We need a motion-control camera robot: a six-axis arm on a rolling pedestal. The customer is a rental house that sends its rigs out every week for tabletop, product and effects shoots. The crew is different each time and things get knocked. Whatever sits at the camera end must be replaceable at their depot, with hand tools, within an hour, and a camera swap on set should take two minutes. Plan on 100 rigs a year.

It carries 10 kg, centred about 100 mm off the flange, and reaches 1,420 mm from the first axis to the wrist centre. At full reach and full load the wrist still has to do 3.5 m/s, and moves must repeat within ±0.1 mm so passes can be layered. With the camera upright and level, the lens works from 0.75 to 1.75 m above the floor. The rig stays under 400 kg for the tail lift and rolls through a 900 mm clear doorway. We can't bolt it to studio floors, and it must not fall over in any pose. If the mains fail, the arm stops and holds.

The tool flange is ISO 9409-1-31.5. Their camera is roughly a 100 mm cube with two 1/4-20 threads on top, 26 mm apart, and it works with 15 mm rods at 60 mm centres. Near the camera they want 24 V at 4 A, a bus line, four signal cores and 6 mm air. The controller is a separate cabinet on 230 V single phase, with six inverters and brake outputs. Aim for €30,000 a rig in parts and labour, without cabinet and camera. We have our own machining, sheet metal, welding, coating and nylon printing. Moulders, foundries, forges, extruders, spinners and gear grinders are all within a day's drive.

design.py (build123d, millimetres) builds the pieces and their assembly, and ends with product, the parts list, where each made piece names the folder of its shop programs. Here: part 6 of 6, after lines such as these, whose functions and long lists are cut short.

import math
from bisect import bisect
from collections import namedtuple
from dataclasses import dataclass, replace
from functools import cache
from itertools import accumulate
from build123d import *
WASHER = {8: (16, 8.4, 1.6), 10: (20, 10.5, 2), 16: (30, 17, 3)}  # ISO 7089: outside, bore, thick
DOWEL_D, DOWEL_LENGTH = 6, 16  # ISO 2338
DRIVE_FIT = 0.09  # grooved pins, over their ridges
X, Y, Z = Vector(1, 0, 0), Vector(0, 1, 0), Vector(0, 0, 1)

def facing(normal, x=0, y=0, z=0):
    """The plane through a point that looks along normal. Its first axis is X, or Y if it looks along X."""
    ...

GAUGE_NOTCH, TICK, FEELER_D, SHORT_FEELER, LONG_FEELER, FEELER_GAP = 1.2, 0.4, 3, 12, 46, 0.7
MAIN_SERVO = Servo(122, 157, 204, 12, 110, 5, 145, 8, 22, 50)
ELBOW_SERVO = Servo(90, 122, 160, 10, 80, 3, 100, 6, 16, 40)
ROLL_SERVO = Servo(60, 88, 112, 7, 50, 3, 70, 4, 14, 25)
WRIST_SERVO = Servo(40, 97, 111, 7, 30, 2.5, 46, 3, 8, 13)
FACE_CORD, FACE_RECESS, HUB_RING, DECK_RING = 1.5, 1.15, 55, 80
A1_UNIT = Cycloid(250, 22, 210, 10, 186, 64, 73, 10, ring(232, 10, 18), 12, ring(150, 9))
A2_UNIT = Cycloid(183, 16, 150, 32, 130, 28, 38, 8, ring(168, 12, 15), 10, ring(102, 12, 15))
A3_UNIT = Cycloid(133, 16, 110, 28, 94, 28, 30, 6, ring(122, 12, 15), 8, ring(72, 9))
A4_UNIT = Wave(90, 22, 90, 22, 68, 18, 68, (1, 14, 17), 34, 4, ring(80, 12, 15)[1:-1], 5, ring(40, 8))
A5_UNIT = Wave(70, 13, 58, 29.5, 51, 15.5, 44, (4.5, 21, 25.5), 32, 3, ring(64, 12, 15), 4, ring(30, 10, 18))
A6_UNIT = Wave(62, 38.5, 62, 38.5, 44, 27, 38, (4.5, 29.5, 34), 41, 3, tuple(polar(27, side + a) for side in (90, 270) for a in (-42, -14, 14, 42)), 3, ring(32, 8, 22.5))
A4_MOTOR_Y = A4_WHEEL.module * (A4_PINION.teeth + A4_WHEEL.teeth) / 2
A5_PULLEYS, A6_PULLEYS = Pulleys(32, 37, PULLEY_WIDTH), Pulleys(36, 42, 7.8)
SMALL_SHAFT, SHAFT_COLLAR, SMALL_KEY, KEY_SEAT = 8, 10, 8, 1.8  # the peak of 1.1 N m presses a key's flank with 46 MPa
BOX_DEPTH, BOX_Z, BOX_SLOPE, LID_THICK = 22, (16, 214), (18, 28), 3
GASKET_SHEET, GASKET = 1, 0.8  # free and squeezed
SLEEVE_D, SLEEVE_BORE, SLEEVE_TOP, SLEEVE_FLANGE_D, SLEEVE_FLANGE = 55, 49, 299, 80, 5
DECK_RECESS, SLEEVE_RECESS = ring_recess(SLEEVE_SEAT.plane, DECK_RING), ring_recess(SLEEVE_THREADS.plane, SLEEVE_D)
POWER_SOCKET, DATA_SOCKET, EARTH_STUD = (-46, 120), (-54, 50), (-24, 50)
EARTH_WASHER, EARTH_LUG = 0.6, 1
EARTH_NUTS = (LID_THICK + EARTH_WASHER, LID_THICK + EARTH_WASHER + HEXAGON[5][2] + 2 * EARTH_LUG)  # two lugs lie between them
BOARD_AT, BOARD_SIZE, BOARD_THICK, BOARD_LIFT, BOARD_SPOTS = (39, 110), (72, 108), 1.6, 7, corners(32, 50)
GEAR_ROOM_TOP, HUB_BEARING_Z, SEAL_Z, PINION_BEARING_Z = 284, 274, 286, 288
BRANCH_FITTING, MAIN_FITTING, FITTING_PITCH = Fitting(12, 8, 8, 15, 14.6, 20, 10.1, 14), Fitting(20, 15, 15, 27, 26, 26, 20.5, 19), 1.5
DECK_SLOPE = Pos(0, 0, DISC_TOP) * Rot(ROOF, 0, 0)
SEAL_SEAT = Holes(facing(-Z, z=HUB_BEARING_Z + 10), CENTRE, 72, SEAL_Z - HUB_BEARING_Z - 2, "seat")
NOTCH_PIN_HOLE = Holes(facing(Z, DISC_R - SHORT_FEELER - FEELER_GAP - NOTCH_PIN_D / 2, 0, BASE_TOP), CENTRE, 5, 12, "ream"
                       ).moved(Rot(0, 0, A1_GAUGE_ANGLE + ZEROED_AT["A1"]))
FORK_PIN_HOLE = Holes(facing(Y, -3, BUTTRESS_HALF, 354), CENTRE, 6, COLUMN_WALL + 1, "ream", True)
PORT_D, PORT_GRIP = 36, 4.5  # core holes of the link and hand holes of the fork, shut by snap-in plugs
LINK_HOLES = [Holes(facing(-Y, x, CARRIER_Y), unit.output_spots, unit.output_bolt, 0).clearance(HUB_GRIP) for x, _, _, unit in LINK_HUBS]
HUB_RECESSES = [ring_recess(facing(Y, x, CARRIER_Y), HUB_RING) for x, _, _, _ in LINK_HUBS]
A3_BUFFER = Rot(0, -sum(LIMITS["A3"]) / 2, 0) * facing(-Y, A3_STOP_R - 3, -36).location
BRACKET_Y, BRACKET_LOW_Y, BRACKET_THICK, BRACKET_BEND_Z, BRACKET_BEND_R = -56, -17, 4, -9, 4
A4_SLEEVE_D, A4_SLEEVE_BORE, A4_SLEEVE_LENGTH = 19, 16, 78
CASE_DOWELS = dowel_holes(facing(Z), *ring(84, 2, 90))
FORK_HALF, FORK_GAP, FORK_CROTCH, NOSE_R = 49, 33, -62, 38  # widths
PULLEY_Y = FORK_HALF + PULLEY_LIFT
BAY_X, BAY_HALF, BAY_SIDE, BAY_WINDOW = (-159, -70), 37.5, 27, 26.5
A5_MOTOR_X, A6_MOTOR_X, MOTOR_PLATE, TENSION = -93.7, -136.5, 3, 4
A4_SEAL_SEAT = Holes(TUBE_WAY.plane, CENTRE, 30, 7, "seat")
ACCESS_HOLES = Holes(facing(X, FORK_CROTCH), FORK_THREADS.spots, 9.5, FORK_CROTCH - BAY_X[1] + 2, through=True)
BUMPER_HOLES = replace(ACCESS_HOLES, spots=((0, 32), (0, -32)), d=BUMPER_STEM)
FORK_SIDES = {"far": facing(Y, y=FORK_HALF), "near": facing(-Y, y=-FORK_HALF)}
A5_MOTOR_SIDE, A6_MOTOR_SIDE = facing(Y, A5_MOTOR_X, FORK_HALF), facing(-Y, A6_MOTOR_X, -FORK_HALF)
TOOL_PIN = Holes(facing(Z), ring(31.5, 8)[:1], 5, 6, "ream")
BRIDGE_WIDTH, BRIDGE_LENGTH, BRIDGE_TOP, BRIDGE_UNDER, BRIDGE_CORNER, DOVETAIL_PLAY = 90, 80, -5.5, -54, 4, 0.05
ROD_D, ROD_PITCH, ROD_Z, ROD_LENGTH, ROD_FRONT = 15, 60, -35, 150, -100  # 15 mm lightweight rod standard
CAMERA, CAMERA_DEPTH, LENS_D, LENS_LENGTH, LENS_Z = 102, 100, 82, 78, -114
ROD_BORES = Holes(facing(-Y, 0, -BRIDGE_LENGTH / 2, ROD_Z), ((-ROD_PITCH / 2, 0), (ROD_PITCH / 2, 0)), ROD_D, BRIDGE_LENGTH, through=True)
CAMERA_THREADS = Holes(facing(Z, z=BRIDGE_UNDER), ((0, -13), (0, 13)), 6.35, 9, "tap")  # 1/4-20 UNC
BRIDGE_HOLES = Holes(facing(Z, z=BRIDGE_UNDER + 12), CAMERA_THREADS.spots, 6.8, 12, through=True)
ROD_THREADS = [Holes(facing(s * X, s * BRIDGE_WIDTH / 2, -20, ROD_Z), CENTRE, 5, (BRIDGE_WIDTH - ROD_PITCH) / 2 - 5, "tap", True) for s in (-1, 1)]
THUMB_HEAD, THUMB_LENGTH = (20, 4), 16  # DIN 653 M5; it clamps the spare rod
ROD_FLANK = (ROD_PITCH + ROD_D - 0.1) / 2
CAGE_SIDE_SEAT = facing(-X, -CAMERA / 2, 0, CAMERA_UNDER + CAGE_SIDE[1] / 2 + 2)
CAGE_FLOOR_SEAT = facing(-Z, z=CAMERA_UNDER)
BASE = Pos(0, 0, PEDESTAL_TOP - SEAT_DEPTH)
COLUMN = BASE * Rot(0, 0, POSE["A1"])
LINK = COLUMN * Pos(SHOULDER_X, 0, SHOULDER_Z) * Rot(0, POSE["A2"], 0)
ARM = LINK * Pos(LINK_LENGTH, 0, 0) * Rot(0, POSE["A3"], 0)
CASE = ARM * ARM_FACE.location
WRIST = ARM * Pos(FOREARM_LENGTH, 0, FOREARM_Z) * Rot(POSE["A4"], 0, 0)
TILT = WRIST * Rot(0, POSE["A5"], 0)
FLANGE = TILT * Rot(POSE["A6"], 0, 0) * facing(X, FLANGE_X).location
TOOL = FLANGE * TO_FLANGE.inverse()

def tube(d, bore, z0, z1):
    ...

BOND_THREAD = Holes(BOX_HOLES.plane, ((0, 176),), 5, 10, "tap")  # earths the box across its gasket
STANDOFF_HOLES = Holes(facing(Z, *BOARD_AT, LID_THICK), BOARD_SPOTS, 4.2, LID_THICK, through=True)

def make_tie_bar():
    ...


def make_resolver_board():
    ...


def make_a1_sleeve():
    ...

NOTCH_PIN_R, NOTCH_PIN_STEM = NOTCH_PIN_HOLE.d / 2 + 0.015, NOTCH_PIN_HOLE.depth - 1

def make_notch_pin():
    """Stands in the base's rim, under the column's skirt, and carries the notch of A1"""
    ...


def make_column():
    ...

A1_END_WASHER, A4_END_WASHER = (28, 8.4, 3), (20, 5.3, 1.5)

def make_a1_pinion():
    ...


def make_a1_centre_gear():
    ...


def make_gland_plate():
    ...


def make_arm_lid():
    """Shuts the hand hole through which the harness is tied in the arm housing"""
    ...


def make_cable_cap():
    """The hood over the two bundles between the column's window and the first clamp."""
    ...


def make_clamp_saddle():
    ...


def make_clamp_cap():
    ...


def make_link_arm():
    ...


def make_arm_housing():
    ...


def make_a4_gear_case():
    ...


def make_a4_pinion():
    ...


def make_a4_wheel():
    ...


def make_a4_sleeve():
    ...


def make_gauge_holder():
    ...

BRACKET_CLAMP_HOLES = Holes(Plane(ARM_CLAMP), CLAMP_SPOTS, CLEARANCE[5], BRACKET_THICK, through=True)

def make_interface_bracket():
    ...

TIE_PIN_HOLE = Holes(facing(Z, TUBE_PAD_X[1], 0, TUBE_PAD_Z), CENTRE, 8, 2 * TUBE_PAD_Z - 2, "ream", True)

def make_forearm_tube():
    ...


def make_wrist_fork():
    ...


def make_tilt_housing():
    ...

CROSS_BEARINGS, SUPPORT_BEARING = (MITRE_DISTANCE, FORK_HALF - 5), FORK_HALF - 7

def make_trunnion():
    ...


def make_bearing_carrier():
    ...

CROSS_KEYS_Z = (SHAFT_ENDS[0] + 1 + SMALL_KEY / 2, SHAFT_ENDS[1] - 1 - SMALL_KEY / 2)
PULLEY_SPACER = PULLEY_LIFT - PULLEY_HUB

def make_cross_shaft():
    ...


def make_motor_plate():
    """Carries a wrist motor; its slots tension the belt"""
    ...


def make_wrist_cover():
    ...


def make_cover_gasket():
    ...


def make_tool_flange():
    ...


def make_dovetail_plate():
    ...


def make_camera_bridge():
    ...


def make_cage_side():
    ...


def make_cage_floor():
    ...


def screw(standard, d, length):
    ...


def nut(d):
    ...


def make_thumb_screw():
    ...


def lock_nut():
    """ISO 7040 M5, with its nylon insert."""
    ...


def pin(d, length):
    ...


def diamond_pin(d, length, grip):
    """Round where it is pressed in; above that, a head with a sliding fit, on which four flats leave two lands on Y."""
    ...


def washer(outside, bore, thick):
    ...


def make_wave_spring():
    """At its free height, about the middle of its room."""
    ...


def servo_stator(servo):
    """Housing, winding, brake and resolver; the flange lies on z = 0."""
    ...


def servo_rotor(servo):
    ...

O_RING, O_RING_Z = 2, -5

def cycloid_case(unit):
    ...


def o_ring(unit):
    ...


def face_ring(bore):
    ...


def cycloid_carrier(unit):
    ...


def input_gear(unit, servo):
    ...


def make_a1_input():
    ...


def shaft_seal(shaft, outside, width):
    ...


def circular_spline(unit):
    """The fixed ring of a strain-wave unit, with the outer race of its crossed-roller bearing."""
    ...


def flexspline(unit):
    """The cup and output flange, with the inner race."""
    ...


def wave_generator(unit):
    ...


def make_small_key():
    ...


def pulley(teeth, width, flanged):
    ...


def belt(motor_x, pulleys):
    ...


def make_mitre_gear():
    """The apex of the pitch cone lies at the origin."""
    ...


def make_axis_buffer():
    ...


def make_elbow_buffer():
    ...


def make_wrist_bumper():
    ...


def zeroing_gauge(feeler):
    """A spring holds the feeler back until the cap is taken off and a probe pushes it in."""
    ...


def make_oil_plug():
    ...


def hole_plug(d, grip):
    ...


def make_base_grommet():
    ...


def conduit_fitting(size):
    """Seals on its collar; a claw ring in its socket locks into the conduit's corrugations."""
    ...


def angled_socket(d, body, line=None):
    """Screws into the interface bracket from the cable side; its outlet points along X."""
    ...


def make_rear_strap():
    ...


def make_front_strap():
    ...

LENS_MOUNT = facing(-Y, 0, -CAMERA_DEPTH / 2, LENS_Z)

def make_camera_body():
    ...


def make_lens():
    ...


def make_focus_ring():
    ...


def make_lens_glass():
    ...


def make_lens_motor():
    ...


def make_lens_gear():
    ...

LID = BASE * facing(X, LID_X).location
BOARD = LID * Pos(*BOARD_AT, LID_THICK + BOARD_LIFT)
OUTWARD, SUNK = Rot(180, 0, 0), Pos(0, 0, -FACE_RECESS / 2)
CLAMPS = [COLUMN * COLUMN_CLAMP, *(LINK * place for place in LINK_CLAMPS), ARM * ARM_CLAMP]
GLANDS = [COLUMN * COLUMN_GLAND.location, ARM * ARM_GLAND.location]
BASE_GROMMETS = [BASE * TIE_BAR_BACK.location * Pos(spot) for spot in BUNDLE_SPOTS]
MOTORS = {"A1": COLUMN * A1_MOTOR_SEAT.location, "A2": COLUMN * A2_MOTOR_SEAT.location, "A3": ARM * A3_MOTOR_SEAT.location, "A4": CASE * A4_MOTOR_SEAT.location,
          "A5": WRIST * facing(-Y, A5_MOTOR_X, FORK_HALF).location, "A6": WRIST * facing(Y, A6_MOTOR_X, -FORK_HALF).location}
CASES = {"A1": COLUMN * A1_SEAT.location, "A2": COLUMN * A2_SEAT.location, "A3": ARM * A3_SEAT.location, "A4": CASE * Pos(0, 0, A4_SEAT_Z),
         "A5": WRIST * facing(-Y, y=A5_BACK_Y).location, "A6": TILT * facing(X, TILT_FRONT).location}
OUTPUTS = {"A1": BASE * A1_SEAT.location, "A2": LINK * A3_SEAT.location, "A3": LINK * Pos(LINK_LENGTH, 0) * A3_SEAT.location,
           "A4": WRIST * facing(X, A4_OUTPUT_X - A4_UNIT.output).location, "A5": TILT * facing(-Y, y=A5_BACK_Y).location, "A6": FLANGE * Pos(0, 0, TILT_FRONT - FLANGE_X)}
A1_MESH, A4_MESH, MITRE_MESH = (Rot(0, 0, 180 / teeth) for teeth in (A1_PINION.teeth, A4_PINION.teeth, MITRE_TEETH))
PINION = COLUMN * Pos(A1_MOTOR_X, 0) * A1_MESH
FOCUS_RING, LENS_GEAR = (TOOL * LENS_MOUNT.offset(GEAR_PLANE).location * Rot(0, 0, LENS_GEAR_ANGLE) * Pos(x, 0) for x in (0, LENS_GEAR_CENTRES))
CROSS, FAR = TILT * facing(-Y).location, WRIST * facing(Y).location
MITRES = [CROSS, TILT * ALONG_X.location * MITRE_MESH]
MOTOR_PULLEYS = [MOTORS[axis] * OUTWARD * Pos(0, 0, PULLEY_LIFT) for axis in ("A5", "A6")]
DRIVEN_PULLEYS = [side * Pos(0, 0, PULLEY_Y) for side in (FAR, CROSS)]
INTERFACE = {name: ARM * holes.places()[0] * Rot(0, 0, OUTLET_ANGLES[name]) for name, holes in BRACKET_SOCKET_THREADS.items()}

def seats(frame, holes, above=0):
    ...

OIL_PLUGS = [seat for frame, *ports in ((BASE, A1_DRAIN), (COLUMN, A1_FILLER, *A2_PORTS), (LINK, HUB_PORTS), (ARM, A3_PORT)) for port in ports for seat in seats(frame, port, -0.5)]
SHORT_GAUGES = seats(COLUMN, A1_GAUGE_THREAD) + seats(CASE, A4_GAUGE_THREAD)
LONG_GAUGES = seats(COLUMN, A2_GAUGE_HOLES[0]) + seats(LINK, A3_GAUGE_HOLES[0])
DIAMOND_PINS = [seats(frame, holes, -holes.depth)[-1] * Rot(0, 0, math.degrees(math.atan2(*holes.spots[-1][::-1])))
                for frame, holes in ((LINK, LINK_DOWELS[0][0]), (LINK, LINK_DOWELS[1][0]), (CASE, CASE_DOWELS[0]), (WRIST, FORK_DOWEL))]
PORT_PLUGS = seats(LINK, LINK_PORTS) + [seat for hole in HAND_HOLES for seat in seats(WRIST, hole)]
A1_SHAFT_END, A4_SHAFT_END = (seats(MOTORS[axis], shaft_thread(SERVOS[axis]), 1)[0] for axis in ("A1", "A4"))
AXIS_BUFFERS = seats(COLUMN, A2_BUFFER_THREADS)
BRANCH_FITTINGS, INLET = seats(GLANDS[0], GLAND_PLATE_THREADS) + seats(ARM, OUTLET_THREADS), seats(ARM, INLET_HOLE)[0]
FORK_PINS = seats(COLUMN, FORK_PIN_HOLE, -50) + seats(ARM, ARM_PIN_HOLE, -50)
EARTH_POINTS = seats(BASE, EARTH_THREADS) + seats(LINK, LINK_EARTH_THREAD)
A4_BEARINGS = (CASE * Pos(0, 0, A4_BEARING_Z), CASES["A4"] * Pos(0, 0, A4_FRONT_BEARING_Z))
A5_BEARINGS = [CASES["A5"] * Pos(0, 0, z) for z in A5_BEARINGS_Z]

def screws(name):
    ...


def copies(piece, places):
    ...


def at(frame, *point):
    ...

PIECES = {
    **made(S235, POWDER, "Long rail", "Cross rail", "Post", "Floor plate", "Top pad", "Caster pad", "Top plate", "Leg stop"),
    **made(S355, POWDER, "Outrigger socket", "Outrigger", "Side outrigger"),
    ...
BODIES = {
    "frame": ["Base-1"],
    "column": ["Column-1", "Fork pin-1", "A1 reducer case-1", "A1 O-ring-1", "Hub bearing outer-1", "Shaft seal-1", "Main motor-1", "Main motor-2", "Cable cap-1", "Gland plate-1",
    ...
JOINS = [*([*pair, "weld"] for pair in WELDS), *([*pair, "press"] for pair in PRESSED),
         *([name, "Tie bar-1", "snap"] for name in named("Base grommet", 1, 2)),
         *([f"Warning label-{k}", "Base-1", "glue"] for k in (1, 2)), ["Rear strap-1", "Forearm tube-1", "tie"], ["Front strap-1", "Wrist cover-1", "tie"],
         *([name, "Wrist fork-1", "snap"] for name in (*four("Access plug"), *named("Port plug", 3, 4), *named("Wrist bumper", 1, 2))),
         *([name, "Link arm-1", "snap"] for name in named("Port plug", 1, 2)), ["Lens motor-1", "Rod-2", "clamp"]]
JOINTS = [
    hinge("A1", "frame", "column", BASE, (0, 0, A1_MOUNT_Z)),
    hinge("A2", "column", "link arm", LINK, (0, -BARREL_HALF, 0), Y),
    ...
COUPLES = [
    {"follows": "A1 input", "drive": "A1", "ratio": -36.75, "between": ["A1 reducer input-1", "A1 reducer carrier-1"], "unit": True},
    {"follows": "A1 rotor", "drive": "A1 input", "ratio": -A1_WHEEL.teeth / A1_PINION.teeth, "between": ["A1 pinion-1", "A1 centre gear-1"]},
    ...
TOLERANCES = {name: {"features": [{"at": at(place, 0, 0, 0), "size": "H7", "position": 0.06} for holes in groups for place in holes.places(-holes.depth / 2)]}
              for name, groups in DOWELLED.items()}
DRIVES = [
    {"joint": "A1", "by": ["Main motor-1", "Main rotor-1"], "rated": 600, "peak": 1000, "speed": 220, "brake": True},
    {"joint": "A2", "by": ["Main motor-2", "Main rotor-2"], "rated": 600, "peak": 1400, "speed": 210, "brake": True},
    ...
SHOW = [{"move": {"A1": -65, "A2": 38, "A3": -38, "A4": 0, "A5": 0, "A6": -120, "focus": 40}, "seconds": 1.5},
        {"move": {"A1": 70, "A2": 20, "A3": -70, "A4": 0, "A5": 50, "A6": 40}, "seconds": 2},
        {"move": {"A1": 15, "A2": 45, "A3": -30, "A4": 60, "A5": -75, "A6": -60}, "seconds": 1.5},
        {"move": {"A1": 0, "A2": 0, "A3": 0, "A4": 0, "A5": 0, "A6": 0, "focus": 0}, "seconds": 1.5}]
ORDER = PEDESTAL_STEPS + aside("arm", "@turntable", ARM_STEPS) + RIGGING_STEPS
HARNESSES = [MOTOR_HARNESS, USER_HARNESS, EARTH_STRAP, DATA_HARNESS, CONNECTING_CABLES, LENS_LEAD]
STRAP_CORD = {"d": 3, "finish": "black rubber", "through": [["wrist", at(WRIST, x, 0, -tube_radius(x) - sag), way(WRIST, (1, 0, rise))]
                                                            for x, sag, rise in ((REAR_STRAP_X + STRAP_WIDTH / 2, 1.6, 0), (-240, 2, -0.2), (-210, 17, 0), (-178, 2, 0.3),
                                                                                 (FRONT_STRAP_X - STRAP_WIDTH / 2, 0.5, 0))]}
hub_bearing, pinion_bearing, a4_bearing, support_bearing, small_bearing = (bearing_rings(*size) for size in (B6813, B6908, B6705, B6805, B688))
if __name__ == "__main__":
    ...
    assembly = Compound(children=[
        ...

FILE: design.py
        *copies(washer(10, 5.3, EARTH_WASHER), [*EARTH_POINTS, LID * Pos(*EARTH_STUD, LID_THICK), *seats(BASE, BOND_THREAD, GASKET + LID_THICK)]),  # Earth washer
        *copies(nut(5), [LID * Pos(*EARTH_STUD, z) for z in EARTH_NUTS]),  # Earth nut
        *copies(tube(STANDOFF_HOLES.d, 3, 0, LID_THICK + BOARD_LIFT), seats(LID, STANDOFF_HOLES, -LID_THICK)),  # Standoff
        BOARD * make_resolver_board(),  # Resolver board-1
        *screws("Board screw"),  # Board screw
        BASE * make_tie_bar(),  # Tie bar-1
        *screws("Tie bar screw"),  # Tie bar screw
        BASE * NOTCH_PIN_HOLE.places(-NOTCH_PIN_STEM)[0] * make_notch_pin(),  # Notch pin-1
        BASE * make_a1_sleeve(),  # A1 sleeve-1
        BASE * SLEEVE_RECESS.plane.location * SUNK * face_ring(SLEEVE_D),  # Sleeve O-ring-1
        BASE * DECK_RECESS.plane.location * SUNK * face_ring(DECK_RING),  # Deck O-ring-1
        *screws("Earth screw"),  # Earth screw
        *screws("Bond screw"),  # Bond screw
        *screws("Sleeve screw"),  # Sleeve screw

        OUTPUTS["A1"] * cycloid_carrier(A1_UNIT),  # A1 reducer carrier-1
        CASES["A1"] * cycloid_case(A1_UNIT),  # A1 reducer case-1
        COLUMN * make_a1_input(),  # A1 reducer input-1
        CASES["A1"] * Pos(0, 0, O_RING_Z) * o_ring(A1_UNIT),  # A1 O-ring-1
        *screws("A1 carrier screw"),  # A1 carrier screw
        *screws("A1 case screw"),  # A1 case screw
        COLUMN * make_a1_centre_gear(),  # A1 centre gear-1
        *screws("Centre gear screw"),  # Centre gear screw
        COLUMN * Pos(0, 0, HUB_BEARING_Z) * hub_bearing[0],  # Hub bearing inner-1
        COLUMN * Pos(0, 0, HUB_BEARING_Z) * hub_bearing[1],  # Hub bearing outer-1
        COLUMN * Pos(0, 0, SEAL_Z) * shaft_seal(SLEEVE_D, SEAL_SEAT.d, 8),  # Shaft seal-1
        COLUMN * make_column(),  # Column-1
        *copies(pin(FORK_PIN_HOLE.d + DRIVE_FIT, 50), FORK_PINS),  # Fork pin
        *copies(servo_stator(MAIN_SERVO), [MOTORS["A1"], MOTORS["A2"]]),  # Main motor
        *copies(servo_rotor(MAIN_SERVO), [MOTORS["A1"] * A1_MESH, MOTORS["A2"] * Rot(0, 0, -90)]),  # Main rotor
        *copies(face_ring(MAIN_SERVO.pilot), [MOTORS["A1"] * SUNK, MOTORS["A2"] * SUNK]),  # Main motor O-ring
        *screws("Main motor screw"),  # Main motor screw
        PINION * make_a1_pinion(),  # A1 pinion-1
        PINION * Pos(0, 0, PINION_BEARING_Z) * pinion_bearing[0],  # Pinion bearing inner-1
        PINION * Pos(0, 0, PINION_BEARING_Z) * pinion_bearing[1],  # Pinion bearing outer-1
        A1_SHAFT_END * washer(*A1_END_WASHER),  # A1 end washer-1
        *screws("A1 pinion screw"),  # A1 pinion screw
        COLUMN * DECK_SLOPE * make_cable_cap(),  # Cable cap-1
        *screws("Cap screw"),  # Cap screw
        GLANDS[0] * make_gland_plate(),  # Gland plate-1
        GLANDS[1] * make_arm_lid(),  # Arm lid-1
        *copies(conduit_fitting(BRANCH_FITTING), BRANCH_FITTINGS),  # Branch fitting
        *copies(make_base_grommet(), BASE_GROMMETS),  # Base grommet
        *screws("Gland screw"),  # Gland screw
        *copies(zeroing_gauge(SHORT_FEELER), SHORT_GAUGES),  # Short gauge
        *copies(zeroing_gauge(LONG_FEELER), LONG_GAUGES),  # Long gauge
        *copies(make_axis_buffer(), AXIS_BUFFERS),  # Axis buffer
        seats(CASE, CASE_DOWELS[0], -DOWEL_LENGTH / 2)[0] * pin(DOWEL_D, DOWEL_LENGTH),  # Dowel-1
        *copies(diamond_pin(DOWEL_D, DOWEL_LENGTH, DOWEL_LENGTH / 2), DIAMOND_PINS),  # Diamond pin

        CASES["A2"] * cycloid_case(A2_UNIT),  # A2 reducer case-1
        OUTPUTS["A2"] * cycloid_carrier(A2_UNIT),  # A2 reducer carrier-1
        CASES["A2"] * input_gear(A2_UNIT, MAIN_SERVO),  # A2 input gear-1
        CASES["A2"] * Pos(0, 0, O_RING_Z) * o_ring(A2_UNIT),  # A2 O-ring-1
        *screws("A2 input screw"),  # A2 input screw
        *screws("A2 case screw"),  # A2 case screw
        *screws("A2 carrier screw"),  # A2 carrier screw
        *copies(washer(*WASHER[10]), seats(LINK, LINK_HOLES[0])),  # A2 washer
        LINK * make_link_arm(),  # Link arm-1
        *copies(hole_plug(PORT_D, PORT_GRIP), PORT_PLUGS),  # Port plug
        *copies(face_ring(HUB_RING), [LINK * recess.plane.location * SUNK for recess in HUB_RECESSES]),  # Hub O-ring
        *copies(make_oil_plug(), OIL_PLUGS),  # Oil plug
        *copies(make_clamp_saddle(), CLAMPS),  # Clamp saddle
        *copies(make_clamp_cap(), CLAMPS),  # Clamp cap
        *screws("Clamp screw"),  # Clamp screw
        *copies(lock_nut(), [place * OUTWARD for place in seats(ARM, BRACKET_CLAMP_HOLES, -BRACKET_THICK)]),  # Clamp nut

        CASES["A3"] * cycloid_case(A3_UNIT),  # A3 reducer case-1
        OUTPUTS["A3"] * cycloid_carrier(A3_UNIT),  # A3 reducer carrier-1
        CASES["A3"] * input_gear(A3_UNIT, ELBOW_SERVO),  # A3 input gear-1
        CASES["A3"] * Pos(0, 0, O_RING_Z) * o_ring(A3_UNIT),  # A3 O-ring-1
        *screws("A3 input screw"),  # A3 input screw
        *screws("A3 case screw"),  # A3 case screw
        *screws("A3 carrier screw"),  # A3 carrier screw
        *copies(washer(*WASHER[8]), seats(LINK, LINK_HOLES[1])),  # A3 washer
        ARM * make_arm_housing(),  # Arm housing-1
        ARM * A3_BUFFER * make_elbow_buffer(),  # Elbow buffer-1
        *screws("Elbow buffer screw"),  # Elbow buffer screw
        INLET * Rot(0, 0, 30) * conduit_fitting(MAIN_FITTING),  # Main fitting-1
        MOTORS["A3"] * servo_stator(ELBOW_SERVO),  # A3 motor-1
        MOTORS["A3"] * servo_rotor(ELBOW_SERVO),  # A3 rotor-1
        MOTORS["A3"] * SUNK * face_ring(ELBOW_SERVO.pilot),  # A3 motor O-ring-1
        *screws("A3 motor screw"),  # A3 motor screw
        ARM * make_interface_bracket(),  # Interface bracket-1
        *screws("Bracket screw"),  # Bracket screw
        INTERFACE["bus"] * angled_socket(12, 16, "bus"),  # Bus socket-1
        INTERFACE["signal"] * angled_socket(12, 16, "signal"),  # Interface socket-1
        INTERFACE["supply"] * angled_socket(20, 24),  # Supply socket-1
        INTERFACE["air"] * angled_socket(12, 12),  # Air outlet-1

        CASE * make_a4_gear_case(),  # A4 gear case-1
        *screws("Gear case screw"),  # Gear case screw
        CASE * make_gauge_holder(),  # Gauge holder-1
        *screws("Gauge holder screw"),  # Gauge holder screw
        MOTORS["A4"] * servo_stator(ROLL_SERVO),  # A4 motor-1
        MOTORS["A4"] * A4_MESH.inverse() * servo_rotor(ROLL_SERVO),  # A4 rotor-1
        *screws("A4 motor screw"),  # A4 motor screw
        CASE * Pos(A4_MOTOR_Y, 0) * A4_MESH * make_a4_pinion(),  # A4 pinion-1
        CASE * make_a4_wheel(),  # A4 wheel-1
        A4_SHAFT_END * washer(*A4_END_WASHER),  # A4 end washer-1
        *screws("A4 pinion screw"),  # A4 pinion screw
        A4_BEARINGS[0] * a4_bearing[0],  # A4 rear bearing inner-1
        A4_BEARINGS[0] * a4_bearing[1],  # A4 rear bearing outer-1
        A4_BEARINGS[1] * a4_bearing[0],  # A4 front bearing inner-1
        A4_BEARINGS[1] * a4_bearing[1],  # A4 front bearing outer-1
        WRIST * A4_SEAL_SEAT.plane.location * OUTWARD * shaft_seal(A4_SLEEVE_D, A4_SEAL_SEAT.d, A4_SEAL_SEAT.depth),  # A4 seal-1
        CASE * make_a4_sleeve(),  # A4 sleeve-1
        CASES["A4"] * circular_spline(A4_UNIT),  # A4 circular spline-1
        OUTPUTS["A4"] * flexspline(A4_UNIT),  # A4 flexspline-1
        CASES["A4"] * wave_generator(A4_UNIT),  # A4 wave generator-1
        *screws("A4 ring screw"),  # A4 ring screw
        *screws("A4 output screw"),  # A4 output screw
        WRIST * make_forearm_tube(),  # Forearm tube-1
        WRIST * TIE_PIN_HOLE.places(-101)[0] * pin(TIE_PIN_HOLE.d + DRIVE_FIT, 100),  # Tie pin-1

        WRIST * make_wrist_fork(),  # Wrist fork-1
        *screws("Fork screw"),  # Fork screw
        *copies(hole_plug(ACCESS_HOLES.d, FORK_CROTCH - BAY_X[1]), seats(WRIST, ACCESS_HOLES)),  # Access plug
        *copies(make_wrist_bumper(), seats(WRIST, BUMPER_HOLES, -1)),  # Wrist bumper

        *copies(servo_stator(WRIST_SERVO), [MOTORS["A5"], MOTORS["A6"]]),  # Wrist motor
        *copies(servo_rotor(WRIST_SERVO), [MOTORS["A5"], MOTORS["A6"]]),  # Wrist rotor
        *copies(make_motor_plate(), [WRIST * side.location for side in (A5_MOTOR_SIDE, A6_MOTOR_SIDE)]),  # Motor plate
        *screws("Wrist motor screw"),  # Wrist motor screw
        *screws("Tension screw"),  # Tension screw
        MOTOR_PULLEYS[0] * pulley(A5_PULLEYS.motor_teeth, A5_PULLEYS.width, flanged=True),  # Motor pulley-1
        DRIVEN_PULLEYS[0] * pulley(A5_PULLEYS.driven_teeth, A5_PULLEYS.width, flanged=False),  # Driven pulley-1
        MOTOR_PULLEYS[1] * pulley(A6_PULLEYS.motor_teeth, A6_PULLEYS.width, flanged=True),  # A6 motor pulley-1
        DRIVEN_PULLEYS[1] * pulley(A6_PULLEYS.driven_teeth, A6_PULLEYS.width, flanged=False),  # A6 driven pulley-1
        FAR * Pos(0, 0, PULLEY_Y + A5_PULLEYS.width / 2) * belt(A5_MOTOR_X, A5_PULLEYS),  # A5 belt-1
        FAR * Pos(0, 0, -PULLEY_Y - A6_PULLEYS.width / 2) * belt(A6_MOTOR_X, A6_PULLEYS),  # A6 belt-1
        *screws("Set screw"),  # Set screw
        CASES["A5"] * circular_spline(A5_UNIT),  # A5 circular spline-1
        OUTPUTS["A5"] * flexspline(A5_UNIT),  # A5 flexspline-1
        CASES["A5"] * wave_generator(A5_UNIT),  # A5 wave generator-1
        *copies(small_bearing[0], A5_BEARINGS),  # A5 input bearing inner
        *copies(small_bearing[1], A5_BEARINGS),  # A5 input bearing outer
        *screws("A5 ring screw"),  # A5 ring screw
        *screws("A5 output screw"),  # A5 output screw
        WRIST * FORK_SIDES["near"].location * make_bearing_carrier(),  # Bearing carrier-1
        *screws("Carrier screw"),  # Carrier screw
        CROSS * Pos(0, 0, SUPPORT_BEARING) * support_bearing[0],  # Support bearing inner-1
        CROSS * Pos(0, 0, SUPPORT_BEARING) * support_bearing[1],  # Support bearing outer-1
        WRIST * FORK_SIDES["near"].location * make_wave_spring(),  # Wave spring-1
        *copies(make_cover_gasket(), [WRIST * side.offset((GASKET - GASKET_SHEET) / 2).location for side in FORK_SIDES.values()]),  # Cover gasket
        *copies(make_wrist_cover(), [WRIST, WRIST * OUTWARD]),  # Wrist cover
        *screws("Cover screw"),  # Cover screw
        WRIST * make_rear_strap(),  # Rear strap-1
        WRIST * make_front_strap(),  # Front strap-1

        TILT * make_tilt_housing(),  # Tilt housing-1
        CROSS * make_trunnion(),  # Trunnion-1
        *screws("Trunnion screw"),  # Trunnion screw
        *copies(small_bearing[0], [CROSS * Pos(0, 0, z) for z in CROSS_BEARINGS]),  # Cross bearing inner
        *copies(small_bearing[1], [CROSS * Pos(0, 0, z) for z in CROSS_BEARINGS]),  # Cross bearing outer
        CROSS * make_cross_shaft(),  # Cross shaft-1
        *copies(make_small_key(), [CROSS * Pos(0, 0, z) for z in CROSS_KEYS_Z]),  # Shaft key
        CROSS * Pos(0, 0, FORK_HALF) * washer(SHAFT_COLLAR, SMALL_SHAFT + 0.05, PULLEY_SPACER),  # Pulley spacer-1
        *copies(make_mitre_gear(), MITRES),  # Mitre gear
        CASES["A6"] * circular_spline(A6_UNIT),  # A6 circular spline-1
        OUTPUTS["A6"] * flexspline(A6_UNIT),  # A6 flexspline-1
        CASES["A6"] * MITRE_MESH * wave_generator(A6_UNIT),  # A6 wave generator-1
        *screws("A6 ring screw"),  # A6 ring screw
        FLANGE * make_tool_flange(),  # Tool flange-1
        *screws("Flange screw"),  # Flange screw

        FLANGE * TOOL_PIN.places(-5)[0] * pin(TOOL_PIN.d, 12),  # Flange dowel-1
        TOOL * make_dovetail_plate(),  # Dovetail plate-1
        *screws("Dovetail screw"),  # Dovetail screw
        TOOL * make_camera_bridge(),  # Camera bridge-1
        *screws("Bridge screw"),  # Bridge screw
        seats(TOOL, ROD_THREADS[0], ROD_FLANK + THUMB_LENGTH - BRIDGE_WIDTH / 2)[0] * make_thumb_screw(),  # Thumb screw-1
        *copies(tube(ROD_D - 0.1, 11, 0, ROD_LENGTH), [TOOL * facing(Y, x, ROD_FRONT, ROD_Z).location for x, _ in ROD_BORES.spots]),  # Rod
        TOOL * make_camera_body(),  # Camera body-1
        *copies(screw("UNC", CAMERA_THREADS.d, 19), seats(TOOL, BRIDGE_HOLES)),  # Camera screw
        TOOL * LENS_MOUNT.location * make_lens(),  # Lens-1
        TOOL * LENS_MOUNT.offset(LENS_LENGTH - 12).location * make_lens_glass(),  # Lens glass-1
        TOOL * CAGE_SIDE_SEAT.location * make_cage_side(),  # Cage side-1
        TOOL * CAGE_FLOOR_SEAT.location * make_cage_floor(),  # Cage floor-1
        *screws("Cage screw"),  # Cage screw
        TOOL * make_lens_motor(),  # Lens motor-1
        LENS_GEAR * make_lens_gear(),  # Lens gear-1
        FOCUS_RING * make_focus_ring(),  # Focus ring-1
    ])

    product = {
        "name": "Motion-control camera robot on a rolling pedestal",
        "yearly": 100,
        "pieces": PIECES,
        "bodies": BODIES,
        "joins": JOINS,
        "joints": JOINTS,
        "couples": COUPLES,
        "tolerances": TOLERANCES,
        "drives": DRIVES,
        "tools": [{"on": "Tool flange-1", "at": at(FLANGE, 0, 0, 0), "payload_kg": 10}],
        "harnesses": HARNESSES,
        "cables": [STRAP_CORD],
        "order": ORDER,
        "show": SHOW,
        "spec": {"grams": 360000, "mates": [["Tool flange-1", "PCD 31.5"]]},
    }
